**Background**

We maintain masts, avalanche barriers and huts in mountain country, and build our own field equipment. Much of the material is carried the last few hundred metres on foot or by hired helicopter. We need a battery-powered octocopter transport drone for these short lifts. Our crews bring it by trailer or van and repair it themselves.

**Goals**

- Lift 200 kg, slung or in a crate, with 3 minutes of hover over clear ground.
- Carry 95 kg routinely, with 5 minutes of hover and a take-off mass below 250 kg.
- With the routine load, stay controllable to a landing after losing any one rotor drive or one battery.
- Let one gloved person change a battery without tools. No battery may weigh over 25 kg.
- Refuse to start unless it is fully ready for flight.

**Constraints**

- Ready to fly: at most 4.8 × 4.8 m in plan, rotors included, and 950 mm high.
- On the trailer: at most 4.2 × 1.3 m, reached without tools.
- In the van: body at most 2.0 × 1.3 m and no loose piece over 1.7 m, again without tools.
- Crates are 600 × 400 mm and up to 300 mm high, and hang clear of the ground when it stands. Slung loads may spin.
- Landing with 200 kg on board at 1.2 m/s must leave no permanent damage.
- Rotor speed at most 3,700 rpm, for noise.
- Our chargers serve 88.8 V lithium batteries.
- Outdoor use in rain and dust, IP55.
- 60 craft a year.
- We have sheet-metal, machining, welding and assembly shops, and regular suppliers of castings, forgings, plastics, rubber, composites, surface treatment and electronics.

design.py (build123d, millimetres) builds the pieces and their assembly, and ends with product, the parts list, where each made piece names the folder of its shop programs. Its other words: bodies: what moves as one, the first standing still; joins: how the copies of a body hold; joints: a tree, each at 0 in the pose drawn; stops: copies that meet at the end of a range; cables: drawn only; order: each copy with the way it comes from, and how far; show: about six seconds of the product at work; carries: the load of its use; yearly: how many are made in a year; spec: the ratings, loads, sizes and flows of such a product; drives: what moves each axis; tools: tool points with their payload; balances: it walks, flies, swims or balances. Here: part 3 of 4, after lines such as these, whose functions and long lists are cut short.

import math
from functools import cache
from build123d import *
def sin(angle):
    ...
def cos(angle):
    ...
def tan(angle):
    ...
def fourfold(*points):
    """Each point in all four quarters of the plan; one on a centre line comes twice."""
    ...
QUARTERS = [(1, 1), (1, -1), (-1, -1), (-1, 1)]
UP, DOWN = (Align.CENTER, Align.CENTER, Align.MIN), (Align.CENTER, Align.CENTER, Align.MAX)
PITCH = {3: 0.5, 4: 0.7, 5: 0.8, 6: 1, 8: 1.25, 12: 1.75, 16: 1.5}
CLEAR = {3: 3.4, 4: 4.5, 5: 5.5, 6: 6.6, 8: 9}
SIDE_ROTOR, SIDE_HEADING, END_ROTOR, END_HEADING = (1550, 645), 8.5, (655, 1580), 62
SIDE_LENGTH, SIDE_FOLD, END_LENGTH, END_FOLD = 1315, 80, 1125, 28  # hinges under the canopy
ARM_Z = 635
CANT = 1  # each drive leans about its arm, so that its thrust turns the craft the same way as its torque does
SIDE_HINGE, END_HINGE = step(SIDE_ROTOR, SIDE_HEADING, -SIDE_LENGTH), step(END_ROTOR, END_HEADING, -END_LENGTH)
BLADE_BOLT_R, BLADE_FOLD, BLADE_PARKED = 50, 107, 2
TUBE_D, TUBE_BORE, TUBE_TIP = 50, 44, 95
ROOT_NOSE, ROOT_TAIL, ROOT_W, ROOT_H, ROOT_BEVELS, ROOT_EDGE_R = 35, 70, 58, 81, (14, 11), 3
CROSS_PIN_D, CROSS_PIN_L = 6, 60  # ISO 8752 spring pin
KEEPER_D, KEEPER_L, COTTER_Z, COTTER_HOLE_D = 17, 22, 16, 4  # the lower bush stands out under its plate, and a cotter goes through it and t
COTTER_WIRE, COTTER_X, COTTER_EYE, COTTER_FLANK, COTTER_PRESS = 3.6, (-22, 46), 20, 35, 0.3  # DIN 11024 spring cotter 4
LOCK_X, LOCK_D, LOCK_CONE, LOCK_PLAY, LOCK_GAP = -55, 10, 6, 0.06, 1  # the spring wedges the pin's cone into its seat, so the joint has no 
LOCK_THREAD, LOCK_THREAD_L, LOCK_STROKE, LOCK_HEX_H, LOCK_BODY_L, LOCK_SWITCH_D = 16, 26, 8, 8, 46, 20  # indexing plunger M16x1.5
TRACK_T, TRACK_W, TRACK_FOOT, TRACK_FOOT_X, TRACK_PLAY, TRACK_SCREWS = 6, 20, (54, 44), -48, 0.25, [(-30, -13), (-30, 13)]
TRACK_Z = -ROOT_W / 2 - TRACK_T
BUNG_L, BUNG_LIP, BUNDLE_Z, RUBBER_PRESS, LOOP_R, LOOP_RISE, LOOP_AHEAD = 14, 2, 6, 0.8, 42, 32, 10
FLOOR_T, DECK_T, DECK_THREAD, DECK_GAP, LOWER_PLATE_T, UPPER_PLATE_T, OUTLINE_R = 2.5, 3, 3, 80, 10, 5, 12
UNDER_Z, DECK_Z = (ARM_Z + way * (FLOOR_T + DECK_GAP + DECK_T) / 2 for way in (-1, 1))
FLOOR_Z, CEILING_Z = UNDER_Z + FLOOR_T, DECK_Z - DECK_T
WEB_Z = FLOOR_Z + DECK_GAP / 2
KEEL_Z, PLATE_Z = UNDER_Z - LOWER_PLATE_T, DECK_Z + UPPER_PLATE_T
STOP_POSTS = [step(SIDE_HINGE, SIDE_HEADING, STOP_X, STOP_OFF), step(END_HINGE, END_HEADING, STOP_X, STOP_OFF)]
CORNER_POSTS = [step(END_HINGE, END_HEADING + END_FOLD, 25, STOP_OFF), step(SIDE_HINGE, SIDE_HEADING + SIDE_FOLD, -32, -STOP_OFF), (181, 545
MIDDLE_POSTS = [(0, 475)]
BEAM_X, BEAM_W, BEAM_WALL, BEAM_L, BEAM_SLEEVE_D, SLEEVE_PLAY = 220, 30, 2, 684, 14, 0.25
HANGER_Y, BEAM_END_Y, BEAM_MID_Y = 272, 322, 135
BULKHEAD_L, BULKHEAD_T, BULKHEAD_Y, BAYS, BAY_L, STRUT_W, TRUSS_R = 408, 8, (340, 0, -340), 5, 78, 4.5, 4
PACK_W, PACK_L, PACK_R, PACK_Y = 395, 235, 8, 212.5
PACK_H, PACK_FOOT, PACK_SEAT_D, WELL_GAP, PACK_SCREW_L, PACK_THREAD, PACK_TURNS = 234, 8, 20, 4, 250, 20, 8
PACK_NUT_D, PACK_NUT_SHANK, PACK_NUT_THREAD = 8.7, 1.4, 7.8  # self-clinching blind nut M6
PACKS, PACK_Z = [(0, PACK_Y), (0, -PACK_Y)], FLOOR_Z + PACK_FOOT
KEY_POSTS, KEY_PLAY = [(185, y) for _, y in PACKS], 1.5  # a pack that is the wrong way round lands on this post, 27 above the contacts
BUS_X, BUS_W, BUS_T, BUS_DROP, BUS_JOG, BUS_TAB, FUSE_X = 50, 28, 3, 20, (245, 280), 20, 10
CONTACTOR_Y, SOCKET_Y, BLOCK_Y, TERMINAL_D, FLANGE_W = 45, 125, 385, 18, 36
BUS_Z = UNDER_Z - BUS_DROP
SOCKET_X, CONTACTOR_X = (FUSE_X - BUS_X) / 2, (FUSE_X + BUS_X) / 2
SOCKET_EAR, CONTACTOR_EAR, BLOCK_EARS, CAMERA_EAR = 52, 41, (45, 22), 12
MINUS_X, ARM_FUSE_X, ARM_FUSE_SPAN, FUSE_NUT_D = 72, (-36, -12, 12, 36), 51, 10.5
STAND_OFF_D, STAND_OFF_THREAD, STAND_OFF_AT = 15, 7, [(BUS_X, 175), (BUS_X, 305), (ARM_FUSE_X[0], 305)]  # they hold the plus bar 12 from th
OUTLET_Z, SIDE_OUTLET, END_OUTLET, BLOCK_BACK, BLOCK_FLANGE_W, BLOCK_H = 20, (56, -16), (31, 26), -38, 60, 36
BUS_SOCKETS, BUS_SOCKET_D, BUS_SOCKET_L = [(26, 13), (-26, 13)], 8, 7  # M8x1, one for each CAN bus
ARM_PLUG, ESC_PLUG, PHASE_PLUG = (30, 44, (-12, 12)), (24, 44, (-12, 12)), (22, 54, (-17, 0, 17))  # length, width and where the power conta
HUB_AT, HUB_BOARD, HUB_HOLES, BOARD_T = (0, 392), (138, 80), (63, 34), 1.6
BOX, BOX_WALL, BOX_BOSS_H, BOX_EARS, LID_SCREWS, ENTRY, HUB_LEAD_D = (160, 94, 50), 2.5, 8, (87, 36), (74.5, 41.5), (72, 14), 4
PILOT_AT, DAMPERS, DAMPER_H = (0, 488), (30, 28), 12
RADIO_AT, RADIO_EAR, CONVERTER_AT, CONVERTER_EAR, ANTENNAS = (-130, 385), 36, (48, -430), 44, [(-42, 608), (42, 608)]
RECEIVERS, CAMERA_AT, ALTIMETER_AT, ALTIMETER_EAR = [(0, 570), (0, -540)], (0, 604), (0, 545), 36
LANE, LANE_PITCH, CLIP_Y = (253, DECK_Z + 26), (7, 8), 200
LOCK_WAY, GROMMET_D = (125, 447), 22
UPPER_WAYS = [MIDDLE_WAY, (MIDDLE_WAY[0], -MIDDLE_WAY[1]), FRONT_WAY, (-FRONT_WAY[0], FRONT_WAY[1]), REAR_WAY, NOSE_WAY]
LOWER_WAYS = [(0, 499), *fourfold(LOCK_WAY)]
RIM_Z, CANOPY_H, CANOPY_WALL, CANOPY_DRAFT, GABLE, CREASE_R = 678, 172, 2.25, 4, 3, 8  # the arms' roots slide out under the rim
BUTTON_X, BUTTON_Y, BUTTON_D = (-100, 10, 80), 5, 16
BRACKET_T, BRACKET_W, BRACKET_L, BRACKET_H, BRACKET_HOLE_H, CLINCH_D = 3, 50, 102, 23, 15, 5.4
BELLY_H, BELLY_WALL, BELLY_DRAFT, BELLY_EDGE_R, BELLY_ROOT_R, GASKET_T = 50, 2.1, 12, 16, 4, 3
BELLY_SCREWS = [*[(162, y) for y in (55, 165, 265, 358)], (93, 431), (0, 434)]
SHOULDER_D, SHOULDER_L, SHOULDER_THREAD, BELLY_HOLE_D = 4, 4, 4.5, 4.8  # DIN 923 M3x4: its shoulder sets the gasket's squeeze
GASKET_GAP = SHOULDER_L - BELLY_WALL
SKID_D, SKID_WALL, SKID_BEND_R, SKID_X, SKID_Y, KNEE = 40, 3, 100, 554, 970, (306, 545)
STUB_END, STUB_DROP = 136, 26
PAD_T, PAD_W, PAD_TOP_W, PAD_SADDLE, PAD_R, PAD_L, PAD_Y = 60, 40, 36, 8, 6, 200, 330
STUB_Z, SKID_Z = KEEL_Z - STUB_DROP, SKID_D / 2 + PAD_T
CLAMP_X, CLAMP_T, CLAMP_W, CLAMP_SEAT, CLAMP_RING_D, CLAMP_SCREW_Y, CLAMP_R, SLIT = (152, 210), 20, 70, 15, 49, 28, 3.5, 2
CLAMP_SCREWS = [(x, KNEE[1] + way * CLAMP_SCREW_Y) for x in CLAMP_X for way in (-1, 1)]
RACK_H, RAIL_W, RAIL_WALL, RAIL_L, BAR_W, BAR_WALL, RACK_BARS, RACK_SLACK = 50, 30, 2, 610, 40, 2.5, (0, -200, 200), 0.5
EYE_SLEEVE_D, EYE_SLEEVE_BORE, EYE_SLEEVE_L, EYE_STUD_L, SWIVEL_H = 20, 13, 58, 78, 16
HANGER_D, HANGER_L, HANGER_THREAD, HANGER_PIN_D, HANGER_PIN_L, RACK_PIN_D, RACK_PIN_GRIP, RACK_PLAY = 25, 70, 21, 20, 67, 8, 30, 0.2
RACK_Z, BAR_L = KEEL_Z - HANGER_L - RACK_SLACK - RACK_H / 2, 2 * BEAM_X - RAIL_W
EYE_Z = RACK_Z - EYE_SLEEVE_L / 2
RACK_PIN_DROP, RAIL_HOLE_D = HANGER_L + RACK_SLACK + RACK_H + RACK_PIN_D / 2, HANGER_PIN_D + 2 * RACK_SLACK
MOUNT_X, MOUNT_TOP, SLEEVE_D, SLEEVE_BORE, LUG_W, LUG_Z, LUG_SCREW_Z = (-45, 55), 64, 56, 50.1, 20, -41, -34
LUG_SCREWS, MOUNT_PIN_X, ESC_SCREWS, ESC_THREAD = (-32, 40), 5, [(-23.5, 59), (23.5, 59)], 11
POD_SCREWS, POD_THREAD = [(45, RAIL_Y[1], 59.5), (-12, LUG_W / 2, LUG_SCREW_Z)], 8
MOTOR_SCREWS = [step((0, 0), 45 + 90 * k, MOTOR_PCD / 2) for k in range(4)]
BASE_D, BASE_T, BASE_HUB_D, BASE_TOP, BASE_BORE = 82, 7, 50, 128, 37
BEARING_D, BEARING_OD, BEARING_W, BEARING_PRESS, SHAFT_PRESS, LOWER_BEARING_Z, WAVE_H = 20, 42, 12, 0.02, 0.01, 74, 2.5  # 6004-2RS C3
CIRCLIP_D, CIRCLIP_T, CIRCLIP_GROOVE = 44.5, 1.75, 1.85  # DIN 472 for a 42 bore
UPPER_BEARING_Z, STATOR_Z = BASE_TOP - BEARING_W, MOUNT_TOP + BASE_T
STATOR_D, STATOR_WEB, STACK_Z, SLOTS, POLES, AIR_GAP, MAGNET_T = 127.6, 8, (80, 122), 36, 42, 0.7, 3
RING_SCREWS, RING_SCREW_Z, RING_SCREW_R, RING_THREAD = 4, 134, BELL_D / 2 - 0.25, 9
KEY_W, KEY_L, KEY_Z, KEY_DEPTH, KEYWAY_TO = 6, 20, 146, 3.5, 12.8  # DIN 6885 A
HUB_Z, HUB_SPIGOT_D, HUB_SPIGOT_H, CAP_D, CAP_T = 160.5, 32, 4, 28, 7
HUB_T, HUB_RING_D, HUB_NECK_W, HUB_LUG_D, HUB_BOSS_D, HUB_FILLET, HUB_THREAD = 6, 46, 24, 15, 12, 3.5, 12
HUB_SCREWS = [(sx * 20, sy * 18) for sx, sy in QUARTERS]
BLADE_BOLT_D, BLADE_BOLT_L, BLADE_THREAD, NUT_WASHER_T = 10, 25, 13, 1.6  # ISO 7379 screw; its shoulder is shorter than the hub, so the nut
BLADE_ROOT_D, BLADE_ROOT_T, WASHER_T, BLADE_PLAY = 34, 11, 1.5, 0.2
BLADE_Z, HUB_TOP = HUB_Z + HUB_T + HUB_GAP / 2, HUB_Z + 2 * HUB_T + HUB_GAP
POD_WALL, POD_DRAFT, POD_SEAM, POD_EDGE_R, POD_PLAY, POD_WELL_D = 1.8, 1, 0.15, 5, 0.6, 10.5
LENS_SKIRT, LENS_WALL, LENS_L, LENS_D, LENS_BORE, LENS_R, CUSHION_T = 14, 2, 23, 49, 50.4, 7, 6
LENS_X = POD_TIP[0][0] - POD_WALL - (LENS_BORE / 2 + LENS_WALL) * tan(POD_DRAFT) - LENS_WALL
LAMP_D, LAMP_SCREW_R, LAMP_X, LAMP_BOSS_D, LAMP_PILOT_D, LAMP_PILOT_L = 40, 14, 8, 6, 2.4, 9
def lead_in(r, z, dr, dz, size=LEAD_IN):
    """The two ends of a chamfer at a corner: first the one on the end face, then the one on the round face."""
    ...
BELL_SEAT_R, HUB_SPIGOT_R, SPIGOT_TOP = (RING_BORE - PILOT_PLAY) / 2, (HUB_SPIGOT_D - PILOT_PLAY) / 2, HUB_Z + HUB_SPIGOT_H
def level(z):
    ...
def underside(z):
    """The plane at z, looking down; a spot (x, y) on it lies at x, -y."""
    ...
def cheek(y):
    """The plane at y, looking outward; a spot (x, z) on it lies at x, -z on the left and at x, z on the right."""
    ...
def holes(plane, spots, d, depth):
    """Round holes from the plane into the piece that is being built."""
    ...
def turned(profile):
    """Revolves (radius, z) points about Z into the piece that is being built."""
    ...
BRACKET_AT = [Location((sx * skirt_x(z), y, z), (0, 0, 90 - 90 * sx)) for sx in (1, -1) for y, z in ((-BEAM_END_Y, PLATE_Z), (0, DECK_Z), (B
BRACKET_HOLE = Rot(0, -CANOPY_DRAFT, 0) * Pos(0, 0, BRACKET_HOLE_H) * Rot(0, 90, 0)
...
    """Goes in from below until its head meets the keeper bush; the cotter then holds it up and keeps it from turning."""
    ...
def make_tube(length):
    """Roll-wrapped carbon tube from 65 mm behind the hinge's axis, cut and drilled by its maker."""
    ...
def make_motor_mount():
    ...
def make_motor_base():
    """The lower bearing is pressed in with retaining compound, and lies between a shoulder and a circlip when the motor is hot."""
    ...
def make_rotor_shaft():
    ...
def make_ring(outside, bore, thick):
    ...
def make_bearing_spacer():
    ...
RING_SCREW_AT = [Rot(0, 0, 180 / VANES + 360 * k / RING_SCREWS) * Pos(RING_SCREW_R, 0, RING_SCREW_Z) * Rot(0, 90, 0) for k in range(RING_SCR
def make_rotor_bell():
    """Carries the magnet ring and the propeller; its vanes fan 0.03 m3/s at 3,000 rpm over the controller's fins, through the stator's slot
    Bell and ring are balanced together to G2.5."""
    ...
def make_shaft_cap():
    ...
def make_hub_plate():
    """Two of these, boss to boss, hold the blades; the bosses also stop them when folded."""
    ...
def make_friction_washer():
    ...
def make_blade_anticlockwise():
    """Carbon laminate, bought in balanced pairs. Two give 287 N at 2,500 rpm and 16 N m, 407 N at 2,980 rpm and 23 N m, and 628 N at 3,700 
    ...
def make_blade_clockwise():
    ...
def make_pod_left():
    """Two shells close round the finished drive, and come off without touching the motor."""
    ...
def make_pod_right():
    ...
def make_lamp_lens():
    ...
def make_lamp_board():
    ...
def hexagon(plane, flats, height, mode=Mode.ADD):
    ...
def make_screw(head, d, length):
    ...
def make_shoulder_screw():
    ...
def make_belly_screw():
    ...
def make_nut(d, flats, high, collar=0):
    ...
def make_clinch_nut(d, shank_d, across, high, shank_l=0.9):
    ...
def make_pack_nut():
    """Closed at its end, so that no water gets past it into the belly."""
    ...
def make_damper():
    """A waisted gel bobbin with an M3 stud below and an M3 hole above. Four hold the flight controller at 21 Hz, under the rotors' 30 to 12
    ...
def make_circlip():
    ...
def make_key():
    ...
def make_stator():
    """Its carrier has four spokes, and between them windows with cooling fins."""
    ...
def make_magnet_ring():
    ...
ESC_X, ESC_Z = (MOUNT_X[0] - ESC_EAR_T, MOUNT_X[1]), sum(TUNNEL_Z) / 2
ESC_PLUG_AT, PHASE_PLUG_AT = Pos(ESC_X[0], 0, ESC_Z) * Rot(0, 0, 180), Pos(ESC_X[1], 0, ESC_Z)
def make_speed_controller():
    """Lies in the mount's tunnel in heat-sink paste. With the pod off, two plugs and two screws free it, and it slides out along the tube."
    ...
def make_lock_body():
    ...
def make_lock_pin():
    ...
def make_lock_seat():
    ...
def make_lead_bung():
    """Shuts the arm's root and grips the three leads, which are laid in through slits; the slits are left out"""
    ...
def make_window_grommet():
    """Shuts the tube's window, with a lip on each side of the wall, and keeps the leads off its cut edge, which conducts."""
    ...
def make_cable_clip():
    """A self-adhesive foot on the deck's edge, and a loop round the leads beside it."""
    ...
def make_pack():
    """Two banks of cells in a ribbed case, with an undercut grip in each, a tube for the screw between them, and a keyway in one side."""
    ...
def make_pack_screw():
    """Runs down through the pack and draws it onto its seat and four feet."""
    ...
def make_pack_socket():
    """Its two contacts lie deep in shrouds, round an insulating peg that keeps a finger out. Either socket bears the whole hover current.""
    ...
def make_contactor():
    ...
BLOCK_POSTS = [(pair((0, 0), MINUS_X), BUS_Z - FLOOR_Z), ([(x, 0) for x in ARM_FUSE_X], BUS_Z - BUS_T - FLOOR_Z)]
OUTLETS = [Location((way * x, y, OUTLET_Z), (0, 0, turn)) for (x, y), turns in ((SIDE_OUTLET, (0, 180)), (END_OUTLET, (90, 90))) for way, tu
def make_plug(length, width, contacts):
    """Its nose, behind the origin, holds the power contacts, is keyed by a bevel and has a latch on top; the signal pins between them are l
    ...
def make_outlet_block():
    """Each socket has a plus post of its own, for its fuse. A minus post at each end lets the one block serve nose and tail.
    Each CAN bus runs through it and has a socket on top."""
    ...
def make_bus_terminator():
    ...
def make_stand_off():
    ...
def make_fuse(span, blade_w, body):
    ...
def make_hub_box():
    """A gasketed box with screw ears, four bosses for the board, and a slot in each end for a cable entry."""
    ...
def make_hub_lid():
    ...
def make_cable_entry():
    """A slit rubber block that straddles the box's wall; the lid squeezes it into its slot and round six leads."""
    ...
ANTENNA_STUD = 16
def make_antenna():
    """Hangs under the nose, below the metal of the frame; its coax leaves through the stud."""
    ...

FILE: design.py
def make_case(size, ears, fins=0):
    """A cased unit with screw ears."""
    with BuildPart() as case:
        with BuildSketch():
            RectangleRounded(*size[:2], 4)
        extrude(amount=size[2])
        chamfer(case.edges().group_by(Axis.Z)[-1], 1.5)
        with BuildSketch(), Locations(*ears):
            RectangleRounded(16, 16, 3)
        extrude(amount=EAR_T)
        if fins:
            with Locations((0, 0, size[2])), GridLocations(size[0] / (fins + 1), 0, fins, 1):
                Box(3.5, size[1], 8, align=DOWN, mode=Mode.SUBTRACT)
        holes(level(EAR_T), ears, CLEAR[3], EAR_T)
    return case.part


CONVERTER, RADIO, ALTIMETER, PILOT = (74, 76, 34), (58, 44, 20), (58, 58, 20), (48, 84, 26)
RECEIVER_D, RECEIVER_H, CAMERA, EAR_T = 60, 16, (36, 30, 36), 3


def make_receiver():
    with BuildPart() as receiver:
        Cylinder(RECEIVER_D / 2, RECEIVER_H, align=UP)
        fillet(receiver.edges().sort_by(Axis.Z)[-1], 6)
        Cylinder(4, 12, align=DOWN)
    return receiver.part


def make_camera():
    with BuildPart() as camera:
        Box(*CAMERA, align=UP)
        fillet(camera.edges().filter_by(Axis.Y), 3)
        with Locations(Plane((0, 0, CAMERA[2] / 2), z_dir=(0, 1, 0))):
            Cylinder(11, CAMERA[1] / 2 + 12, align=UP)
        holes(underside(0), pair((0, 0), CAMERA_EAR), 4, 7)
    return camera.part


BUTTON_L = 26


def make_button():
    with BuildPart() as button:
        turned([(0, -BUTTON_L), (BUTTON_D / 2, -BUTTON_L), (BUTTON_D / 2, 0), (10, 0), (9, 2), (6.5, 2), (6.5, 0.8), (0, 0.8)])
    return button.part


def make_grommet(wall):
    bore, groove, lip = GROMMET_D / 2 - 2, GROMMET_D / 2, GROMMET_D / 2 + 1.5
    with BuildPart() as grommet:
        turned([(bore, -1.5), (lip, -1.5), (lip, 0), (groove, 0), (groove, wall), (lip, wall), (lip, wall + 1.5), (bore, wall + 1.5)])
    return grommet.part


def make_tube_plug():
    bore = (SKID_D + RUBBER_PRESS) / 2 - SKID_WALL
    with BuildPart() as plug:
        turned([(0, 0), (bore - 4, 0), (bore - 4, -12), *lead_in(bore, -12, -1, 1, 1), (bore, 0), (SKID_D / 2, 0), *lead_in(SKID_D / 2, 3, -1, -1, 1.5)[::-1], (0, 3)])
    return plug.part


def make_rack_pin():
    """Two balls stand out beyond its grip until its button is pressed."""
    r, tip = RACK_PIN_D / 2, -RACK_PIN_GRIP - 9
    with BuildPart() as pin:
        turned([(0, tip), *lead_in(r, tip, -1, 1, 1), (r, 0), (8, 0), (8, 4), (6, 10), (6, 18), (11, 22), (11, 26), (3.5, 26), (3.5, 30), (0, 30)])
        with Locations(*[(0, y, -RACK_PIN_GRIP - 0.8) for y in (1 - r, r - 1)]):
            Sphere(1.6)
    return pin.part


def make_cotter():
    """Its straight leg goes through bush and pin, and the crook of the other springs over the bush."""
    (tip, end), neck = COTTER_X, KEEPER_D / 2 + 1
    crown = ((KEEPER_D + COTTER_WIRE) / 2 - COTTER_PRESS) / cos(COTTER_FLANK)
    waist = crown - neck * tan(COTTER_FLANK)
    with BuildPart() as cotter:
        with BuildLine():
            Line((tip, 0), (end - COTTER_EYE / 2, 0))
            ThreePointArc((end - COTTER_EYE / 2, 0), (end, COTTER_EYE / 2), (end - COTTER_EYE / 2, COTTER_EYE))
            FilletPolyline((end - COTTER_EYE / 2, COTTER_EYE), (end - COTTER_EYE, COTTER_EYE), (neck, waist), (0, crown), (-neck, waist), (-2 * neck, crown), radius=COTTER_WIRE)
        with BuildSketch(Plane.YZ.offset(tip)):
            Circle(COTTER_WIRE / 2)
        sweep()
    return cotter.part


def make_cargo_swivel():
    """The ball bearing of the swivel eye, on its M12 stud: a spinning load can't unscrew it."""
    with BuildPart() as swivel:
        Cylinder(6, EYE_STUD_L, align=UP)
        hexagon(Plane.XY, 30, -SWIVEL_H)
        holes(underside(-SWIVEL_H), [(0, 0)], 16.1, SWIVEL_H - 4)
    return swivel.part


def make_cargo_eye():
    with BuildPart() as eye:
        with Locations((0, 0, -SWIVEL_H - 29)):
            Torus(21, 6, rotation=(0, 90, 0))
        turned([(0, -SWIVEL_H - 11), (14, -SWIVEL_H - 11), (14, -SWIVEL_H - 0.5), (8, -SWIVEL_H - 0.5), (8, -4.05), (0, -4.05)])
    return eye.part

# ---- Where everything stands
class Arm:
    """One of the eight arms, counted clockwise from the nose; prop is the angle at which its propeller is parked."""

    def __init__(self, number, name, side, sx, sy, prop):
        hinge, heading, self.length, fold = (SIDE_HINGE, SIDE_HEADING, SIDE_LENGTH, SIDE_FOLD) if side else (END_HINGE, END_HEADING, END_LENGTH, END_FOLD)
        self.number, self.name, self.side, self.sx, self.sy, self.hand = number, name, side, sx, sy, sx * sy
        self.heading, self.prop = math.degrees(math.atan2(sy * sin(heading), sx * cos(heading))), prop
        self.fold = self.hand * fold
        self.hinge = Location((sx * hinge[0], sy * hinge[1], ARM_Z), (0, 0, self.heading))
        self.tube = self.hinge * Rot(self.hand * CANT, 0, 0)
        self.drive = self.tube * Pos(self.length, 0, 0)
        self.rotor = self.drive * Rot(0, 0, self.prop - self.heading)
        self.lags = [math.copysign(BLADE_PARKED, sin(self.heading - self.prop - turn)) for turn in (0, 180)]
        self.bolts = [self.rotor * Rot(0, 0, turn) * Pos(BLADE_BOLT_R, 0, 0) for turn in (0, 180)]
        self.blades = [bolt * Pos(0, 0, BLADE_Z) * Rot(0, 0, lag) for bolt, lag in zip(self.bolts, self.lags)]
        self.keeper = self.hinge * Pos(0, 0, UNDER_Z - ARM_Z) * FLIP
        self.lock = self.hinge * Pos(LOCK_X, 0, TRACK_Z - LOCK_GAP)
        self.track = self.hinge * (Pos(0, 0, TRACK_Z) if self.hand > 0 else Pos(0, 0, TRACK_Z + TRACK_T) * FLIP)
        self.lens = self.drive * Pos(LENS_X, 0, 0) * Rot(0, 90, 0)
        self.plug = BLOCK_AT[sy < 0] * OUTLETS[2 * (not side) + (self.hand < 0)]

    def own(self, piece, each=1):
        """The names of this arm's copies of a piece."""
        return [f"{piece}-{(self.number - 1) * each + k + 1}" for k in range(each)]

    def one(self, piece):
        return f"{piece}-{self.number}"

    def of_kind(self, piece):
        """The name of this arm's copy of a piece that side and end arms have in different sizes."""
        return f"{'Side' if self.side else 'End'} {piece}-{[arm for arm in ARMS if arm.side == self.side].index(self) + 1}"

    @property
    def blade_names(self):
        k = [arm for arm in ARMS if arm.hand == self.hand].index(self)
        return [f"Blade {'anticlockwise' if self.hand > 0 else 'clockwise'}-{2 * k + n}" for n in (1, 2)]


FLIP = Rot(180, 0, 0)
BLOCK_AT = [Rot(0, 0, turn) * Pos(0, BLOCK_Y, FLOOR_Z) for turn in (0, 180)]
ARMS = [Arm(k + 1, *row) for k, row in enumerate([
    ("nose right", False, 1, 1, -25.5), ("right front", True, 1, 1, -71), ("right rear", True, 1, -1, 72.5), ("tail right", False, 1, -1, 24),
    ("tail left", False, -1, -1, 155.5), ("left rear", True, -1, -1, 108.5), ("left front", True, -1, 1, -109.5), ("nose left", False, -1, 1, -155.5)])]
HUB_Z0, PILOT_Z0, LID_Z = DECK_Z + BOX_BOSS_H, DECK_Z + DAMPER_H, DECK_Z + BOX[2]
ENTRY_Z = LID_Z - ENTRY[1] / 2
COVER_Z = UNDER_Z - GASKET_GAP
CANOPY_AT = Pos(0, 0, RIM_Z)


def standing(spots, z, turn=Rot(0, 0, 0)):
    return [Pos(x, y, z) * turn for x, y in spots]


def corners(z, thick):
    """A corner plate in each quarter, turned over in two of them."""
    return [Pos(0, 0, z + thick * (sx * sy < 0)) * Rot(180 * (sy < 0), 180 * (sx < 0), 0) for sx, sy in QUARTERS]


def on_drives(spots, z, turn=Rot(0, 0, 0), frame="drive"):
    return [getattr(arm, frame) * at for arm in ARMS for at in standing(spots, z, turn)]


AXIS, BLADE_BOLTS = [(0, 0)], pair((0, 0), -BLADE_BOLT_R)
ALONG_Y = Rot(90, 0, 0)
SPACER_POSTS = fourfold(*CORNER_POSTS) + fourfold(*MIDDLE_POSTS) + KEY_POSTS
PLATE_POSTS = fourfold(*STOP_POSTS, *CORNER_POSTS)
END_BOLTS, HANGER_BOLTS, SIDE_BOLTS, MID_BOLTS = (fourfold((BEAM_X, y)) for y in (BEAM_END_Y, HANGER_Y, BEAM_MID_Y, 0))
ARM_HINGES = [tuple(arm.hinge.position)[:2] for arm in ARMS]
SKID_AT = [Rot(0, 0, turn) for turn in (0, 180)]
POD_SCREW_AT = [cheek(side * (y + POD_WALL)).location * Pos(x, -side * z) for side in (1, -1) for x, y, z in POD_SCREWS]
SMALL_SCREW_AT = {"guides": standing(GUIDE_SCREWS, FLOOR_Z + EAR_T), "altimeter": standing(pair(ALTIMETER_AT, ALTIMETER_EAR), UNDER_Z - EAR_T, FLIP),
                  "deck": standing(DECK_SCREWS, DECK_Z + EAR_T), "lid": standing(around(HUB_AT, LID_SCREWS), LID_Z + BOX_WALL),
                  "boards": standing(around(HUB_AT, HUB_HOLES), HUB_Z0 + BOARD_T) + standing(around(PILOT_AT, DAMPERS), PILOT_Z0 + EAR_T)}

if __name__ == "__main__":
    def copies(piece, places):
        return [at * piece for at in places]

    post_screw, long_bolt = make_screw("flanged", 8, 25), make_screw("cap", 8, 120)
    lock_nut, spacer_post = make_nut(8, 13, 6.8, 2.4), make_spacer_post()
    assembly = Compound(children=[
        Pos(0, 0, UNDER_Z) * make_lower_deck(),  # Lower deck-1
        Pos(0, 0, CEILING_Z) * make_upper_deck(),  # Upper deck-1
        *copies(make_lower_corner_plate(), corners(KEEL_Z, LOWER_PLATE_T)),  # Lower corner plate
        *copies(make_upper_corner_plate(), corners(DECK_Z, UPPER_PLATE_T)),  # Upper corner plate
        *copies(make_keeper_bush(), [arm.keeper for arm in ARMS]),  # Keeper bush
        *copies(make_pivot_bush(), standing(ARM_HINGES, DECK_Z)),  # Pivot bush
        *copies(make_stop_post(), standing(fourfold(*STOP_POSTS), FLOOR_Z)),  # Stop post
        *copies(spacer_post, standing(SPACER_POSTS, FLOOR_Z) + standing(RECEIVERS, DECK_Z)),  # Spacer post
        *copies(post_screw, standing(PLATE_POSTS, KEEL_Z, FLIP) + standing(fourfold(*MIDDLE_POSTS) + KEY_POSTS, UNDER_Z, FLIP)
                + standing(PLATE_POSTS, PLATE_Z) + standing(fourfold(*MIDDLE_POSTS), DECK_Z) + standing(RECEIVERS, CEILING_Z, FLIP)),  # Post screw with thread lock
        *copies(make_beam(), standing(pair((0, 0), -BEAM_X), WEB_Z)),  # Beam
        *copies(make_beam_sleeve(), standing(END_BOLTS + HANGER_BOLTS + SIDE_BOLTS + MID_BOLTS, FLOOR_Z)),  # Beam sleeve
        *copies(make_bulkhead(), standing([(0, y + BULKHEAD_T / 2) for y in BULKHEAD_Y], WEB_Z, ALONG_Y)),  # Bulkhead
        *copies(make_screw("button", 5, 12), standing(BULKHEAD_SCREWS, UNDER_Z, FLIP) + standing(BULKHEAD_SCREWS, DECK_Z)),  # Bulkhead screw with thread lock
        *copies(long_bolt, standing(END_BOLTS, PLATE_Z + BRACKET_T) + standing(HANGER_BOLTS, PLATE_Z)),  # Corner bolt with thread lock
        *copies(make_screw("cap", 8, 100), standing(MID_BOLTS, DECK_Z + BRACKET_T) + standing(SIDE_BOLTS, DECK_Z)),  # Beam bolt
        *copies(lock_nut, on_drives(BLADE_BOLTS, HUB_Z - NUT_WASHER_T, FLIP, "rotor") + standing(END_BOLTS, KEEL_Z, FLIP) + standing(MID_BOLTS + SIDE_BOLTS, UNDER_Z, FLIP)
                + standing(ANTENNAS, FLOOR_Z)),  # Lock nut
        *copies(make_pack_guide(), GUIDE_AT),  # Pack guide
        *copies(make_pack(), standing(PACKS, PACK_Z)),  # Battery pack
        *copies(make_pack_screw(), standing(PACKS, PACK_Z + PACK_H)),  # Pack screw
        *copies(make_pack_nut(), standing(PACKS, UNDER_Z, FLIP)),  # Pack nut
        *copies(make_ring(PACK_SEAT_D, 8.4, PACK_FOOT), standing(PACKS, FLOOR_Z)),  # Pack seat
        *copies(make_pack_socket(), standing(SOCKETS, FLOOR_Z)),  # Pack socket
        *copies(make_contactor(), standing(CONTACTORS, FLOOR_Z)),  # Contactor
        *copies(make_outlet_block(), BLOCK_AT),  # Outlet block
        *copies(make_plug(*ARM_PLUG), [arm.plug for arm in ARMS]),  # Arm plug
        *copies(make_bus_terminator(), [BLOCK_AT[1] * at for at in standing(BUS_SOCKETS, BLOCK_H)]),  # Bus terminator
        *copies(make_stand_off(), standing(STAND_OFFS, BUS_Z)),  # Busbar stand-off
        Pos(0, 0, BUS_Z - BUS_T) * make_plus_busbar(),  # Plus busbar-1
        Pos(0, 0, BUS_Z - BUS_T) * make_minus_busbar(),  # Minus busbar-1
        *copies(make_fuse(SOCKET_Y - CONTACTOR_Y, 22, (26, 48, 18)), standing(pair((FUSE_X, 0), 0, -(SOCKET_Y + CONTACTOR_Y) / 2), BUS_Z)),  # Main fuse
        *copies(make_fuse(ARM_FUSE_SPAN, 19, (19, 21, 11)), standing([(x, (y + end) / 2) for (x, y), (_, end) in zip(FUSE_NUTS, FUSE_POSTS)], BUS_Z - BUS_T)),  # Arm fuse
        *copies(make_clinch_nut(8, FUSE_NUT_D, 12.7, 5.5, 1.4), standing(FUSE_NUTS, BUS_Z)),  # Fuse nut
        *copies(make_screw("flanged", 8, 16), standing(TERMINALS, BUS_Z - BUS_T, FLIP) + standing(FUSE_NUTS + FUSE_POSTS, BUS_Z - 2 * BUS_T, FLIP)),  # Terminal screw with thread lock
        *copies(make_screw("button", 4, 8), standing(FLOOR_SCREWS, UNDER_Z, FLIP) + standing(STAND_OFFS, FLOOR_Z) + standing(STAND_OFFS, BUS_Z - BUS_T, FLIP)),  # Unit screw with nylon patch
        Pos(0, 0, UNDER_Z - (GASKET_GAP + GASKET_T) / 2) * make_belly_gasket(),  # Belly gasket-1
        Pos(0, 0, COVER_Z) * FLIP * make_belly_cover(),  # Belly cover-1
        *copies(make_belly_screw(), standing(fourfold(*BELLY_SCREWS), UNDER_Z - SHOULDER_L, FLIP)),  # Belly screw with nylon patch
        *copies(make_screw("flanged", 4, 8), [arm.drive * at for arm in ARMS for at in POD_SCREW_AT] + CANOPY_SCREW_AT),  # Cover screw with nylon patch
        *copies(make_cable_clip(), [at * clip for at in SKID_AT for clip in standing(pair((BEAM_X, 0), 0, CLIP_Y), DECK_Z)]),  # Cable clip
        *copies(make_grommet(DECK_T), standing(UPPER_WAYS, CEILING_Z)),  # Deck grommet
        *copies(make_grommet(FLOOR_T), standing(LOWER_WAYS, UNDER_Z)),  # Floor grommet
        *copies(make_damper(), standing(around(PILOT_AT, DAMPERS), DECK_Z)),  # Damper
        Pos(*HUB_AT, DECK_Z) * make_hub_box(),  # Hub box-1
        *copies(make_cable_entry(), standing(pair(HUB_AT, (BOX_WALL - BOX[0]) / 2), ENTRY_Z)),  # Cable entry
        Pos(*HUB_AT, LID_Z) * make_hub_lid(),  # Hub lid-1
        Pos(*HUB_AT, HUB_Z0) * make_hub_board(),  # Hub board-1
        Pos(*PILOT_AT, PILOT_Z0) * make_case(PILOT, around((0, 0), DAMPERS)),  # Flight controller-1
        *copies(make_screw("button", 3, 6), [at for places in SMALL_SCREW_AT.values() for at in places]),  # Board screw with nylon patch
        *copies(make_antenna(), standing(ANTENNAS, UNDER_Z)),  # Antenna
        Pos(*RADIO_AT, DECK_Z) * make_case(RADIO, pair((0, 0), RADIO_EAR)),  # Radio-1
        *copies(make_case(CONVERTER, pair((0, 0), 0, CONVERTER_EAR), 8), standing(CONVERTERS, DECK_Z)),  # Converter
        *copies(make_receiver(), standing(RECEIVERS, DECK_Z + DECK_GAP)),  # Satellite receiver
        Pos(*CAMERA_AT, FLOOR_Z) * make_camera(),  # Camera-1
        Pos(*ALTIMETER_AT, UNDER_Z) * FLIP * make_case(ALTIMETER, pair((0, 0), ALTIMETER_EAR)),  # Altimeter-1
        *copies(make_canopy_bracket(), BRACKET_AT),  # Canopy bracket
        *copies(make_clinch_nut(4, CLINCH_D, 7.9, 2), [at * BRACKET_HOLE * Pos(0, 0, -BRACKET_T) * FLIP for at in BRACKET_AT]),  # Clinch nut
        CANOPY_AT * make_canopy(),  # Canopy-1
        LOUVRE_AT * make_front_louvre(),  # Front louvre-1
        LOUVRE_AT * make_rear_louvre(),  # Rear louvre-1
        BUTTON_AT[0] * make_button(),  # Power button-1
        BUTTON_AT[1] * make_button(),  # Safety button-1
        BUTTON_AT[2] * make_button(),  # Stop button-1
        *copies(make_nut(BUTTON_D, 19, 4), [at * Pos(0, 0, -CANOPY_WALL - 0.05) * FLIP for at in BUTTON_AT]),  # Button nut
        *copies(make_skid(), SKID_AT),  # Skid
        *copies(make_skid_pad(), [at * pad for at in SKID_AT for pad in standing(pair((SKID_X, 0), 0, PAD_Y), SKID_Z, ALONG_Y)]),  # Skid pad
        *copies(make_tube_plug(), [at * Pos(STUB_END, way * KNEE[1], STUB_Z) * Rot(0, -90, 0) for at in SKID_AT for way in (1, -1)]),  # Skid plug
        *copies(make_leg_clamp(), [at * Pos(x, way * KNEE[1], STUB_Z) * Plane.YZ.location for at in SKID_AT for way in (1, -1) for x in CLAMP_X]),  # Leg clamp
        *copies(make_screw("cap", 6, 50), standing(fourfold(*CLAMP_SCREWS), STUB_Z - CLAMP_SEAT, FLIP)),  # Leg screw with thread lock
        *copies(make_rack_hanger(), standing(HANGER_BOLTS, KEEL_Z)),  # Rack hanger
        *copies(make_rack_rail(), standing(pair((0, 0), -BEAM_X), RACK_Z)),  # Rack rail
        *copies(make_rack_bar(), standing([(0, y) for y in RACK_BARS], RACK_Z, Rot(0, 0, 90))),  # Rack bar
        *copies(make_eye_sleeve(), standing([(0, y) for y in RACK_BARS], EYE_Z)),  # Eye sleeve
        *copies(make_packing_piece(), standing([(0, y) for y in RACK_BARS[1:]], RACK_Z - RACK_H / 2)),  # Packing piece
        *copies(make_rack_pin(),
                [Pos(x + math.copysign(RACK_PIN_GRIP - HANGER_PIN_D / 2, x), y, KEEL_Z - RACK_PIN_DROP) * Rot(0, math.copysign(90, x), 0) for x, y in HANGER_BOLTS]),  # Rack pin
        Pos(0, 0, EYE_Z) * make_cargo_swivel(),  # Cargo swivel-1
        Pos(0, 0, EYE_Z) * make_cargo_eye(),  # Cargo eye-1
        Pos(0, 0, EYE_Z + EYE_SLEEVE_L) * make_ring(24, 13, 2.5),  # Eye washer-1
        Pos(0, 0, EYE_Z + EYE_SLEEVE_L + 2.5) * make_nut(12, 18, 10.8, 3.6),  # Eye lock nut-1
        *copies(make_arm_root(), [arm.hinge for arm in ARMS]),  # Arm root
        *copies(make_pivot_liner(), [arm.hinge for arm in ARMS]),  # Pivot liner
        *copies(make_pivot_pin(), [arm.keeper * Pos(0, 0, KEEPER_L) * FLIP for arm in ARMS]),  # Pivot pin
        *copies(make_cotter(), [arm.keeper * Pos(0, 0, COTTER_Z) * Rot(180 * (arm.hand > 0), 0, 0) for arm in ARMS]),  # Pivot cotter
        *copies(make_tube(SIDE_LENGTH), [arm.tube for arm in ARMS if arm.side]),  # Side arm tube
        *copies(make_tube(END_LENGTH), [arm.tube for arm in ARMS if not arm.side]),  # End arm tube
        *copies(make_ring(CROSS_PIN_D, 3.6, CROSS_PIN_L), on_drives([(MOUNT_PIN_X, CROSS_PIN_L / 2)], 0, ALONG_Y)),  # Spring pin
        *copies(make_window_grommet(), on_drives(AXIS, 0)),  # Window grommet
        *copies(make_lock_seat(), [arm.hinge * Pos(LOCK_X, 0, TRACK_Z) for arm in ARMS]),  # Lock seat
        *copies(make_side_latch_track(), [arm.track for arm in ARMS if arm.side]),  # Side latch track
        *copies(make_end_latch_track(), [arm.track for arm in ARMS if not arm.side]),  # End latch track
        *copies(make_screw("button", 5, 12), on_drives(TRACK_SCREWS, TRACK_Z, FLIP, "hinge")),  # Track screw with thread lock
        *copies(make_lock_body(), [arm.lock for arm in ARMS]),  # Arm lock body
        *copies(make_lock_pin(), [arm.lock for arm in ARMS]),  # Arm lock pin
        *copies(make_nut(LOCK_THREAD, 24, 8), [arm.hinge * Pos(LOCK_X, 0, KEEL_Z - ARM_Z) * FLIP for arm in ARMS]),  # Arm lock nut
        *copies(make_lead_bung(), [arm.hinge * Pos(-ROOT_TAIL, 0, 0) for arm in ARMS]),  # Lead bung
        *copies(make_motor_mount(), on_drives(AXIS, 0)),  # Motor mount
        *copies(make_screw("cap", 5, 20), on_drives([(x, -LUG_W / 2) for x in LUG_SCREWS], LUG_SCREW_Z, ALONG_Y)),  # Clamp screw with thread lock
        *copies(make_speed_controller(), on_drives(AXIS, 0)),  # Speed controller
        *copies(make_screw("cap", 4, 12), [arm.drive * Pos(ESC_X[0], y, z) * Rot(0, -90, 0) for arm in ARMS for y, z in ESC_SCREWS]),  # Controller screw with thread lock
        *copies(make_plug(*ESC_PLUG), [arm.drive * ESC_PLUG_AT for arm in ARMS]),  # Controller plug
        *copies(make_plug(*PHASE_PLUG), [arm.drive * PHASE_PLUG_AT for arm in ARMS]),  # Phase plug
        *copies(make_motor_base(), on_drives(AXIS, 0)),  # Motor base
        *copies(make_stator(), on_drives(AXIS, 0)),  # Motor stator
        *copies(make_screw("cap", 6, 25), on_drives(MOTOR_SCREWS, STATOR_Z + STATOR_WEB)),  # Motor screw with thread lock
        *copies(make_ring(BEARING_OD, 27.4, BEARING_W), [arm.drive * Pos(0, 0, z) for arm in ARMS for z in (LOWER_BEARING_Z, UPPER_BEARING_Z)]),  # Bearing outer ring
        *copies(make_ring(27, BEARING_D, BEARING_W), [arm.drive * Pos(0, 0, z) for arm in ARMS for z in (LOWER_BEARING_Z, UPPER_BEARING_Z)]),  # Bearing inner ring
        *copies(make_ring(BEARING_OD - 1, BASE_BORE - 1, WAVE_H), on_drives(AXIS, UPPER_BEARING_Z - WAVE_H)),  # Wave washer
        *copies(make_circlip(), on_drives(AXIS, LOWER_BEARING_Z - CIRCLIP_GROOVE)),  # Circlip
        *copies(make_bearing_spacer(), on_drives(AXIS, LOWER_BEARING_Z + BEARING_W)),  # Bearing spacer
        *copies(make_rotor_shaft(), on_drives(AXIS, 0, frame="rotor")),  # Rotor shaft
        *copies(make_key(), on_drives([(BEARING_D / 2 - KEY_DEPTH, 0)], KEY_Z, frame="rotor")),  # Shaft key
        *copies(make_rotor_bell(), on_drives(AXIS, 0, frame="rotor")),  # Rotor bell
        *copies(make_magnet_ring(), on_drives(AXIS, 0, frame="rotor")),  # Motor rotor
        *copies(make_screw("button", 4, 10), [arm.rotor * at for arm in ARMS for at in RING_SCREW_AT]),  # Ring screw with thread lock
        *copies(make_shaft_cap(), on_drives(AXIS, SPIGOT_TOP)),  # Shaft cap
        *copies(make_screw("button", 8, 20), on_drives(AXIS, SPIGOT_TOP + CAP_T)),  # Shaft screw with thread lock
        *copies(make_hub_plate(), [arm.rotor * at for arm in ARMS for at in (Pos(0, 0, HUB_Z), Pos(0, 0, HUB_TOP) * FLIP)]),  # Hub plate
        *copies(make_screw("cap", 6, 35), on_drives(HUB_SCREWS, HUB_TOP, frame="rotor")),  # Hub screw with thread lock
        *copies(make_shoulder_screw(), [bolt * Pos(0, 0, HUB_TOP) for arm in ARMS for bolt in arm.bolts]),  # Blade bolt
        *copies(make_ring(16, 8.4, NUT_WASHER_T), on_drives(BLADE_BOLTS, HUB_Z, FLIP, "rotor")),  # Nut washer
        *copies(make_friction_washer(), [bolt * Pos(0, 0, z) for arm in ARMS for z in (HUB_Z + HUB_T, HUB_TOP - HUB_T - WASHER_T) for bolt in arm.bolts]),  # Friction washer
        *copies(make_blade_anticlockwise(), [at for arm in ARMS if arm.hand > 0 for at in arm.blades]),  # Blade anticlockwise
        *copies(make_blade_clockwise(), [at for arm in ARMS if arm.hand < 0 for at in arm.blades]),  # Blade clockwise
        *copies(make_pod_left(), on_drives(AXIS, 0)),  # Pod left
        *copies(make_pod_right(), on_drives(AXIS, 0)),  # Pod right
        *copies(make_ring(TUBE_D, TUBE_BORE, CUSHION_T), [arm.lens * Pos(0, 0, (TUBE_TIP - LENS_X - CUSHION_T) / 2) for arm in ARMS]),  # Lens cushion
        *copies(make_lamp_lens(), [arm.lens for arm in ARMS]),  # Lamp lens
        *copies(make_lamp_board(), [arm.lens * Pos(0, 0, LAMP_X) for arm in ARMS]),  # Lamp board
        *copies(make_screw("pan", 2.9, 9.5), on_drives(pair((0, 0), LAMP_SCREW_R), LAMP_X, FLIP, "lens")),  # Lamp screw
    ])


# ---- The product
YELLOW, BLACK, DARK = "#f8cc2c", "#1b1b1c anodised aluminium", "#222325 plastic"
AL7075, AL6061 = "aluminium 7075-T6", "aluminium 6061-T6"


def made(material, finish):
    return {"material": material, "finish": finish}


def bought(name, material, finish, grams, threads=None):
    return {"bought": name, "material": material, "finish": finish, "grams": grams, **({"threads": threads} if threads else {})}


def thread(d, spots, z0, z1, male=False, pitch=None):
    return [{"male": male, "d": d, "pitch": pitch or PITCH[d], "from": [x, y, z0], "to": [x, y, z1]} for x, y in spots]


def flanged(d, length, grams):
    return bought(f"ISO 7380-2 flanged button head screw M{d}x{length}, A2", "stainless steel 304", "blackened steel", grams, thread(d, AXIS, 0, -length, True))


def terminal_threads(spread, ear):
    return thread(8, pair((0, 0), spread), BUS_Z - FLOOR_Z, BUS_Z - FLOOR_Z + 15) + thread(4, pair((0, 0), ear), 0, 7)


def names(piece, first, last=None):
    return [f"{piece}-{k}" for k in range(first, (last or first) + 1)]


def point(at, x=0, y=0, z=0):
    return [round(v, 2) for v in (at * Pos(x, y, z)).position]


def way(at, x=0, y=0, z=0):
    return [round(v, 5) for v in ((at * Pos(x, y, z)).position - at.position).normalized()]


MADE = {
    "Lower deck": made(AL7075, BLACK), "Upper deck": made(AL7075, BLACK), "Bulkhead": made(AL7075, BLACK), "Beam": made(AL6061, BLACK), "Beam sleeve": made(AL6061, BLACK),
    "Lower corner plate": made(AL7075, BLACK), "Upper corner plate": made(AL7075, BLACK),
    "Stop post": made(AL7075, "red anodised aluminium"), "Spacer post": made(AL7075, "red anodised aluminium"),
    **dict.fromkeys(("Pivot bush", "Keeper bush", "Pivot liner"), made("phosphor bronze", "bronze")), "Pivot pin": made("stainless steel 420", "stainless steel"), "Arm root": made(AL7075, BLACK),
    "Side latch track": made(AL7075, BLACK), "End latch track": made(AL7075, BLACK), "Plus busbar": made("copper", "tin"), "Minus busbar": made("copper", "tin"),
    "Pack guide": made("PA6-GF30", DARK), "Hub board": made("FR4", "green"), "Lamp board": made("FR4", "green"),
    "Belly cover": made("ASA", f"{YELLOW} plastic"), "Belly gasket": made("foam", "black rubber"),
    "Canopy": made("ASA", f"{YELLOW} plastic"), "Canopy bracket": made("aluminium 5052-H32", BLACK),
    "Front louvre": made("PA12", f"{YELLOW} paint"), "Rear louvre": made("PA12", f"{YELLOW} paint"),
    "Skid": made(AL6061, "#1b1b1c paint"), "Skid pad": made("foam", "black rubber"), "Leg clamp": made(AL7075, BLACK),
    "Rack hanger": made(AL7075, BLACK), "Rack rail": made(AL6061, BLACK), "Rack bar": made(AL6061, BLACK), "Eye sleeve": made(AL6061, BLACK),
    "Packing piece": made("aluminium 5052-H32", BLACK),
    "Motor mount": made(AL6061, BLACK), "Motor base": made(AL6061, BLACK), "Rotor shaft": made("stainless steel 420", "stainless steel"),
    "Bearing spacer": made(AL7075, BLACK), "Rotor bell": made(AL6061, f"{YELLOW} paint"), "Shaft cap": made(AL6061, f"{YELLOW} paint"),
    "Hub plate": made(AL7075, BLACK), "Friction washer": made("acetal (POM)", DARK),
    "Pod left": made("ASA", f"{YELLOW} plastic"), "Pod right": made("ASA", f"{YELLOW} plastic"), "Lamp lens": made("PC", "#24472f plastic"),
}
PLUNGER = "indexing plunger M16x1.5 with conical pin 10, spring loaded, no rest position, with end-position switch 24 V, IP67"

MOTOR = "frameless brushless outrunner motor 128 x 42, 36N42P, 55 rpm/V, 101 V, sensorless, winding 180 C, 24 N m rated, 40 N m peak"
SWIVEL, HUB_BOX = "ball-bearing swivel eye bolt M12 x 78, 600 kg", "polycarbonate box 160 x 94 x 52 with gasketed lid and membrane vent, IP67"
BOUGHT = {
    # The tubes come cut to length, drilled and with their window, edges sealed.
    "Side arm tube": bought("roll-wrapped carbon fibre tube 50 x 44 x 1475", "carbon fibre", "#1b1b1c plastic", 1000),
    "End arm tube": bought("roll-wrapped carbon fibre tube 50 x 44 x 1285", "carbon fibre", "#1b1b1c plastic", 870),
    **{f"Blade {hand}": bought(f"carbon laminate folding propeller blade, 1130 rotor, {hand}, with steel root bush, balanced in pairs", "carbon fibre", "#1b1b1c plastic", 150)
       for hand in ("anticlockwise", "clockwise")},
    "Battery pack": bought("hard-case lithium polymer battery pack 24S 88.8 V 30 Ah, 30 C, with BMS protection, thermistor and 18 mm plug contacts, IP65", "PC", "#4b4c4f plastic", 18700),
    "Pack screw": bought("the pack's T-handle screw M6x250, shank 8, with nylon locking patch", "stainless steel 304", "#333436 plastic", 125, thread(6, AXIS, PACK_THREAD - PACK_SCREW_L, -PACK_SCREW_L, True)),
    "Pack socket": bought("floating touch-proof battery socket 2 pole 150 V, 18 mm contacts, 800 A lasting, 1600 A peak, with CAN contacts and flange seal", "PA6-GF30", DARK, 330,
                          terminal_threads(SOCKET_X + BUS_X, SOCKET_EAR)),
    "Contactor": bought("DC contactor 500 A 150 V, coil 12 V 0.25 A, with precharge, fused tap and flange seal", "PA6-GF30", DARK, 430, terminal_threads(BUS_X - CONTACTOR_X, CONTACTOR_EAR)),
    "Outlet block": bought("power distribution block 150 V, 500 A lasting, 1000 A peak, with four keyed sockets, two minus taps, signal sockets and flange seal", "PA6-GF30", DARK, 480,
                           [*[hole for posts, end in BLOCK_POSTS for hole in thread(8, posts, end, end + 15)], *thread(4, around((0, 0), BLOCK_EARS), 0, 7),
                            *thread(BUS_SOCKET_D, BUS_SOCKETS, BLOCK_H, BLOCK_H - BUS_SOCKET_L, pitch=1)]),
    "Arm plug": bought("keyed latching plug 150 V, two 8 mm crown-spring contacts and 6 signal pins, 150 A lasting, 250 A peak, IP67", "PA6", "#e0a020 plastic", 55),
    "Controller plug": bought("keyed latching plug 150 V, two 8 mm crown-spring contacts and 8 signal pins, side entry, 150 A lasting, 250 A peak, IP67", "PA6", "#e0a020 plastic", 50),
    "Phase plug": bought("keyed latching plug 150 V, three 8 mm crown-spring contacts, side entry, 150 A lasting, 250 A peak, IP67", "PA6", "#e06a1c plastic", 62),
    "Bus terminator": bought("CAN terminating plug M8, 120 ohm, IP67", "PA6", DARK, 6, thread(BUS_SOCKET_D, AXIS, 0, 1 - BUS_SOCKET_L, True, 1)),
    "Busbar stand-off": bought("insulating stand-off 15 x 20, 600 V, with two M4 inserts", "PBT-GF30", "#8a2a20 plastic", 9,
                               thread(4, AXIS, 0, STAND_OFF_THREAD) + thread(4, AXIS, BUS_DROP, BUS_DROP - STAND_OFF_THREAD)),
    "Main fuse": bought("bolt-down fuse 630 A 125 V DC", "copper", "#e8e4d8 plastic", 95),
    "Arm fuse": bought("bolt-down fuse 175 A 125 V DC, holes 51 apart", "copper", "#e8e4d8 plastic", 24),
    "Fuse nut": bought("self-clinching nut M8", "stainless steel 303", "stainless steel", 3.5, thread(8, AXIS, -1.4, 5.5)),
    "Converter": bought("DC-DC converter 60-120 V to 12 V 10 A, with remote off input, potted, IP67", "aluminium", "aluminium", 290),
    "Hub box": bought(HUB_BOX, "PC", "#8d9094 plastic", 125, thread(3, around((0, 0), HUB_HOLES), BOX_BOSS_H, BOX_BOSS_H - 6) + thread(3, around((0, 0), LID_SCREWS), BOX[2], BOX[2] - 6)),
    "Hub lid": bought(HUB_BOX, "PC", "#8d9094 plastic", 45),
    "Cable entry": bought("split rubber cable entry 72 x 14 for six cables of 4, IP65", "rubber EPDM", "black rubber", 9),
    "Flight controller": bought("flight controller 5 V 3 W with two supply inputs, two CAN buses, 8 PWM outputs, two IMUs, barometer, compass and flight recorder, IP65", "aluminium", "#e06a1c paint", 110),
    "Radio": bought("control and video radio 2.4 GHz 12 V 8 W, with two antenna ports and a remote-stop output, IP65", "ABS", DARK, 80),
    "Antenna": bought("screw-mount dipole antenna 2.4 GHz, stud M8, IP67", "PC", DARK, 18, thread(8, AXIS, 0, ANTENNA_STUD, True)),
    "Satellite receiver": bought("RTK GNSS receiver with antenna 5 V 0.6 W, IP67", "ASA", "white plastic", 60, thread(8, AXIS, 0, -12, True)),
    "Camera": bought("forward camera 5 V 1 W, IP67", "aluminium", DARK, 55, thread(4, pair((0, 0), CAMERA_EAR), 0, 7)),
    "Altimeter": bought("radar altimeter 24 GHz 5 V 1.5 W, IP67", "PC", DARK, 85),
    **{f"{use} button": bought(f"sealed {kind}, 16 mm, 24 V 2 A, IP67", "PA6", f"{YELLOW} plastic", 12, thread(BUTTON_D, AXIS, 0, -BUTTON_L, True, 1))
       for use, kind in (("Power", "latching push button, 2 pole"), ("Safety", "push button"), ("Stop", "latching stop button, 2 pole, normally closed"))},
    "Button nut": bought("panel nut M16x1", "PA6", DARK, 1, thread(BUTTON_D, AXIS, 0, 4, pitch=1)),
    "Speed controller": bought("sensorless FOC speed controller board 24S 101 V, 150 A lasting, 250 A peak, two CAN buses and a PWM input, 5 V lamp output, potted", "aluminium", "#3a3d42 paint", 280),
    "Motor stator": bought(MOTOR, "electrical steel M270-35A", "copper", 1780), "Motor rotor": bought(MOTOR, "mild steel S235", f"{YELLOW} paint", 810),
    "Circlip": {**bought("DIN 472 circlip 42 x 1.75", "stainless spring steel 301", "stainless steel", 5), "flexible": True},
    "Bearing outer ring": {"bought": "BEARING 6004"}, "Bearing inner ring": {"bought": "BEARING 6004"},
    "Wave washer": bought("bearing preload wave spring washer 41 x 36, free height 4, 120 N", "stainless spring steel 301", "stainless steel", 2),
    "Shaft key": bought("DIN 6885 A parallel key 6x6x20", "stainless steel 316", "stainless steel", 5),
    "Spring pin": bought("ISO 8752 spring pin 6x60, A2", "stainless steel 304", "stainless steel", 8),
    "Arm lock body": bought(PLUNGER, "stainless steel 303", "stainless steel", 50, thread(LOCK_THREAD, AXIS, 0, -LOCK_THREAD_L, True)),
    "Arm lock pin": bought(PLUNGER, "stainless steel 303", "#c0281e plastic", 42),
    "Lock seat": bought("hardened conical seat 15 x 8 for an indexing pin 10", "stainless steel 420", "stainless steel", 7),
    "Blade bolt": bought("ISO 7379 shoulder screw 10x25 M8", "alloy steel 42CrMo4", "black zinc flake", 29, thread(8, AXIS, -BLADE_BOLT_L, -BLADE_BOLT_L - BLADE_THREAD, True)),
    "Rack pin": bought("ball-lock quick-release pin 8 x 30", "stainless steel 303", "stainless steel", 40),
    "Pivot cotter": {**bought("DIN 11024 spring cotter clip 4, stainless", "stainless spring steel 301", "stainless steel", 13), "flexible": True},
    "Cargo swivel": bought(SWIVEL, "alloy steel 42CrMo4", "zinc steel", 150, thread(12, AXIS, EYE_STUD_L - 30, EYE_STUD_L, True)),
    "Cargo eye": bought(SWIVEL, "alloy steel 42CrMo4", "zinc steel", 180),
    "Damper": bought("silicone gel bobbin mount 10 x 12 M3, 0.5 N/mm, male-female", "stainless steel 304", "black rubber", 3, thread(3, AXIS, 0, -5, True) + thread(3, AXIS, DAMPER_H, DAMPER_H - 5)),
    "Skid plug": bought("rubber end plug for tube 40 x 3", "rubber EPDM", "black rubber", 10),
    "Lead bung": bought("slit rubber cable-entry bung for a 44 bore, three holes", "rubber EPDM", "black rubber", 24),
    "Window grommet": bought("split rubber grommet 24 x 30 for a 3 mm wall, for five leads, IP65", "rubber EPDM", "black rubber", 5),
    "Lens cushion": bought("closed-cell foam ring 50 x 44 x 6", "foam", "black rubber", 0.4),
    "Cable clip": bought("self-adhesive stand-off cable clip, loop 27", "PA6", DARK, 3),
    "Pack seat": bought("spacer sleeve 20 x 8.4 x 8", "aluminium", "aluminium", 6),
    "Pack nut": bought("self-clinching blind nut M6, hardened", "stainless steel 420", "stainless steel", 5, thread(6, AXIS, -PACK_NUT_SHANK, PACK_NUT_THREAD - PACK_NUT_SHANK)),
    "Belly screw with nylon patch": bought("DIN 923 shoulder screw M3x4, A2", "stainless steel 304", "stainless steel", 1.2, thread(3, AXIS, -SHOULDER_L, -SHOULDER_L - SHOULDER_THREAD, True)),
    **{f"{deck} grommet": bought(f"rubber grommet 22 x 18 for {wall} mm sheet", "rubber EPDM", "black rubber", 2) for deck, wall in (("Deck", DECK_T), ("Floor", FLOOR_T))},
    "Post screw with thread lock": flanged(8, 25, 14), "Terminal screw with thread lock": flanged(8, 16, 11), "Cover screw with nylon patch": flanged(4, 8, 1.4),
    **{name: {"bought": size, "finish": "stainless steel"} for name, size in {
        "Corner bolt with thread lock": "ISO4762 M8x120", "Beam bolt": "ISO4762 M8x100", "Lock nut": "ISO7040 M8", "Unit screw with nylon patch": "ISO7380 M4x8",
        "Board screw with nylon patch": "ISO7380 M3x6", "Clinch nut": "CLINCH M4", "Arm lock nut": "ISO4035 M16x1.5", "Nut washer": "ISO7089 M8",
        "Leg screw with thread lock": "ISO4762 M6x50", "Eye washer": "ISO7089 M12",
        "Eye lock nut": "ISO7040 M12", "Clamp screw with thread lock": "ISO4762 M5x20", "Motor screw with thread lock": "ISO4762 M6x25",
        "Track screw with thread lock": "ISO7380 M5x12", "Controller screw with thread lock": "ISO4762 M4x12", "Ring screw with thread lock": "ISO7380 M4x10",
        "Bulkhead screw with thread lock": "ISO7380 M5x12", "Lamp screw": "TAPPING 2.9x9.5"}.items()},
    "Shaft screw with thread lock": {"bought": "ISO7380 M8x20", "finish": "black zinc flake"},
    "Hub screw with thread lock": {"bought": "ISO4762 M6x35", "finish": "black zinc flake"},
}

POST_SCREW, UNIT_SCREW, COVER_SCREW, BOARD_SCREW = "Post screw with thread lock", *[f"{use} screw with nylon patch" for use in ("Unit", "Cover", "Board")]
TRACK_SCREW, ESC_SCREW, RING_SCREW, TERMINAL_SCREW, BULKHEAD_SCREW = [f"{use} screw with thread lock" for use in ("Track", "Controller", "Ring", "Terminal", "Bulkhead")]
ROOF_POSTS = len(PLATE_POSTS) + len(fourfold(*MIDDLE_POSTS))
FLOOR_POSTS = ROOF_POSTS + len(KEY_POSTS)
Z, BELOW = [0, 0, 1], [0, 0, -1]


def small_screws(use):
    uses = [key for key, places in SMALL_SCREW_AT.items() for _ in places]
    return [f"{BOARD_SCREW}-{k + 1}" for k, key in enumerate(uses) if key == use]


def quarter(arm):
    return QUARTERS.index((arm.sx, arm.sy)) + 1


def stowed(arm):
    """Rotor and blade angles at which both blades lie back along the arm; side rotors turn 12 degrees more, to clear their neighbours."""
    turn = (arm.heading - arm.prop) % 180 - 90 + 12 * arm.hand * arm.side
    return {f"{arm.name} rotor": round(turn, 1), **{f"{arm.name} blade {k + 1}": -math.copysign(90, lag) - lag for k, lag in enumerate(arm.lags)}}


bodies, joins, joints, stops, drives = {"frame": ["Lower deck-1"]}, [], [], [], []
for arm in ARMS:
    tag, root, mount, bell, shaft, base = arm.name, *map(arm.one, ("Arm root", "Motor mount", "Rotor bell", "Rotor shaft", "Motor base"))
    tube, esc, seat = arm.of_kind("arm tube"), arm.one("Speed controller"), arm.one("Lock seat")
    bodies[f"{tag} arm"] = [root, tube, mount, base, esc, seat, arm.of_kind("latch track"),
                            *map(arm.one, ("Controller plug", "Phase plug", "Motor stator", "Wave washer", "Circlip", "Pod left", "Pod right", "Lamp lens", "Lamp board", "Lens cushion",
                                           "Lead bung", "Window grommet", "Pivot liner", "Spring pin")),
                            *[name for piece in ("Clamp screw with thread lock", "Bearing outer ring", TRACK_SCREW, ESC_SCREW, "Lamp screw") for name in arm.own(piece, 2)],
                            *arm.own("Motor screw with thread lock", 4), *arm.own(COVER_SCREW, 4)]
    bodies[f"{tag} rotor"] = [shaft, bell, *map(arm.one, ("Bearing spacer", "Shaft key", "Motor rotor", "Shaft cap", "Shaft screw with thread lock")),
                              *[name for piece in ("Bearing inner ring", "Hub plate", "Blade bolt", "Nut washer", "Lock nut") for name in arm.own(piece, 2)],
                              *arm.own("Hub screw with thread lock", 4), *arm.own("Friction washer", 4), *arm.own(RING_SCREW, RING_SCREWS)]
    bodies[f"{tag} lock"] = [arm.one("Arm lock pin")]
    joins += [[arm.one("Keeper bush"), f"Lower corner plate-{quarter(arm)}", "press"], [arm.one("Pivot bush"), f"Upper corner plate-{quarter(arm)}", "press"],
              [arm.one("Pivot cotter"), arm.one("Keeper bush"), "snap"], [arm.one("Pivot liner"), root, "glue"], [arm.one("Spring pin"), mount, "press"],
              [tube, root, "glue"], [mount, tube, "clamp"], [arm.one("Lead bung"), root, "press"], [arm.one("Lead bung"), tube, "press"], [arm.one("Motor rotor"), bell, "glue"],
              [seat, root, "press"], [arm.one("Window grommet"), tube, "glue"], [arm.one("Controller plug"), esc, "snap"], [arm.one("Phase plug"), esc, "snap"],
              [arm.own("Bearing outer ring", 2)[0], base, "press"], *[[ring, shaft, "press"] for ring in arm.own("Bearing inner ring", 2)],
              [arm.one("Shaft key"), shaft, "press"], [arm.one("Arm plug"), f"Outlet block-{1 + (arm.sy < 0)}", "snap"]]
    neighbours = [other for other in ARMS if other.sy == arm.sy and (not other.side or other is arm)]
    first = {f"{tag} lock": LOCK_STROKE, **{joint: angle for other in neighbours for joint, angle in stowed(other).items()}}
    if arm.side:
        first |= {joint: value for other in neighbours if other.sx == arm.sx and other is not arm for joint, value in ((f"{other.name} lock", LOCK_STROKE), (f"{other.name} fold", other.fold))}
    open_stop = f"Stop post-{2 * quarter(arm) - arm.side}"
    # The plunger latches the arm by itself, both open and folded, but only when open does it reach home and close its switch
    # The arms fold lengthwise, to 1,150 across for a door or a trailer: the packs bar the way back. For a van they come off, and leave 1,780 x 1,150 x 850
    joints += [{"name": f"{tag} lock", "type": "slide", "on": "frame", "moves": f"{tag} lock", "at": point(arm.lock), "axis": BELOW, "range": [0, LOCK_STROKE],
                "holds_by": [arm.one("Arm lock body"), arm.one("Arm lock pin")]},
               {"name": f"{tag} fold", "type": "hinge", "on": "frame", "moves": f"{tag} arm", "at": point(arm.hinge), "axis": Z, "range": sorted([0, arm.fold]),
                "after": first, "holds_by": [arm.one("Arm lock pin"), root]},
               {"name": f"{tag} rotor", "type": "hinge", "on": f"{tag} arm", "moves": f"{tag} rotor", "at": point(arm.drive, z=BLADE_Z), "axis": way(arm.drive, z=1)}]
    stops += [{"joint": f"{tag} fold", "at": 0, "between": [root, open_stop]},
              {"joint": f"{tag} fold", "at": arm.fold, "between": [root, f"Spacer post-{len(CORNER_POSTS) * (quarter(arm) - 1) + 1 + arm.side}"]}]
    drives.append({"joint": f"{tag} rotor", "by": [arm.one("Motor stator"), arm.one("Motor rotor")], "rated": 24, "peak": 40, "speed": 22200, "brake": False})
    for k, (blade, at, lag) in enumerate(zip(arm.blade_names, arm.blades, arm.lags)):
        bodies[f"{tag} blade {k + 1}"] = [blade]
        joints.append({"name": f"{tag} blade {k + 1}", "type": "hinge", "on": f"{tag} rotor", "moves": f"{tag} blade {k + 1}", "at": point(at), "axis": way(at, z=1),
                       "range": [-BLADE_FOLD - lag, BLADE_FOLD - lag], "holds_by": [arm.own("Friction washer", 4)[k], blade]})
for k, (tag, y) in enumerate((("front", PACK_Y), ("rear", -PACK_Y))):
    bodies[f"{tag} pack"], bodies[f"{tag} pack screw"] = [f"Battery pack-{k + 1}"], [f"Pack screw-{k + 1}"]
    joints += [{"name": f"{tag} pack screw", "type": "screw", "on": "frame", "moves": f"{tag} pack screw", "at": [0, y, UNDER_Z], "axis": Z, "pitch": PITCH[6],
                "range": [0, PACK_TURNS * 360], "comes_out": True},
               {"name": f"{tag} pack", "type": "slide", "on": "frame", "moves": f"{tag} pack", "at": [0, y, PACK_Z], "axis": Z, "range": [0, 270], "comes_out": True,
                "holds_by": "hand", "after": {f"{tag} pack screw": PACK_TURNS * 360}}]
    joins += [[f"Pack nut-{k + 1}", "Lower deck-1", "press"], [f"Pack seat-{k + 1}", "Lower deck-1", "glue"],
              *[[plug, f"Skid-{k + 1}", "press"] for plug in names("Skid plug", 2 * k + 1, 2 * k + 2)]]
    joins += [*[[clamp, f"Skid-{k + 1}", "clamp"] for clamp in names("Leg clamp", 4 * k + 1, 4 * k + 4)], *[[pad, f"Skid-{k + 1}", "glue"] for pad in names("Skid pad", 2 * k + 1, 2 * k + 2)],
              *[[bar, f"Rack rail-{k + 1}", "weld"] for bar in names("Rack bar", 1, 3)]]  # TIG fillets all round
LOUVRES, DECK_GROMMETS, FLOOR_GROMMETS = ["Front louvre-1", "Rear louvre-1"], names("Deck grommet", 1, len(UPPER_WAYS)), names("Floor grommet", 1, len(LOWER_WAYS))
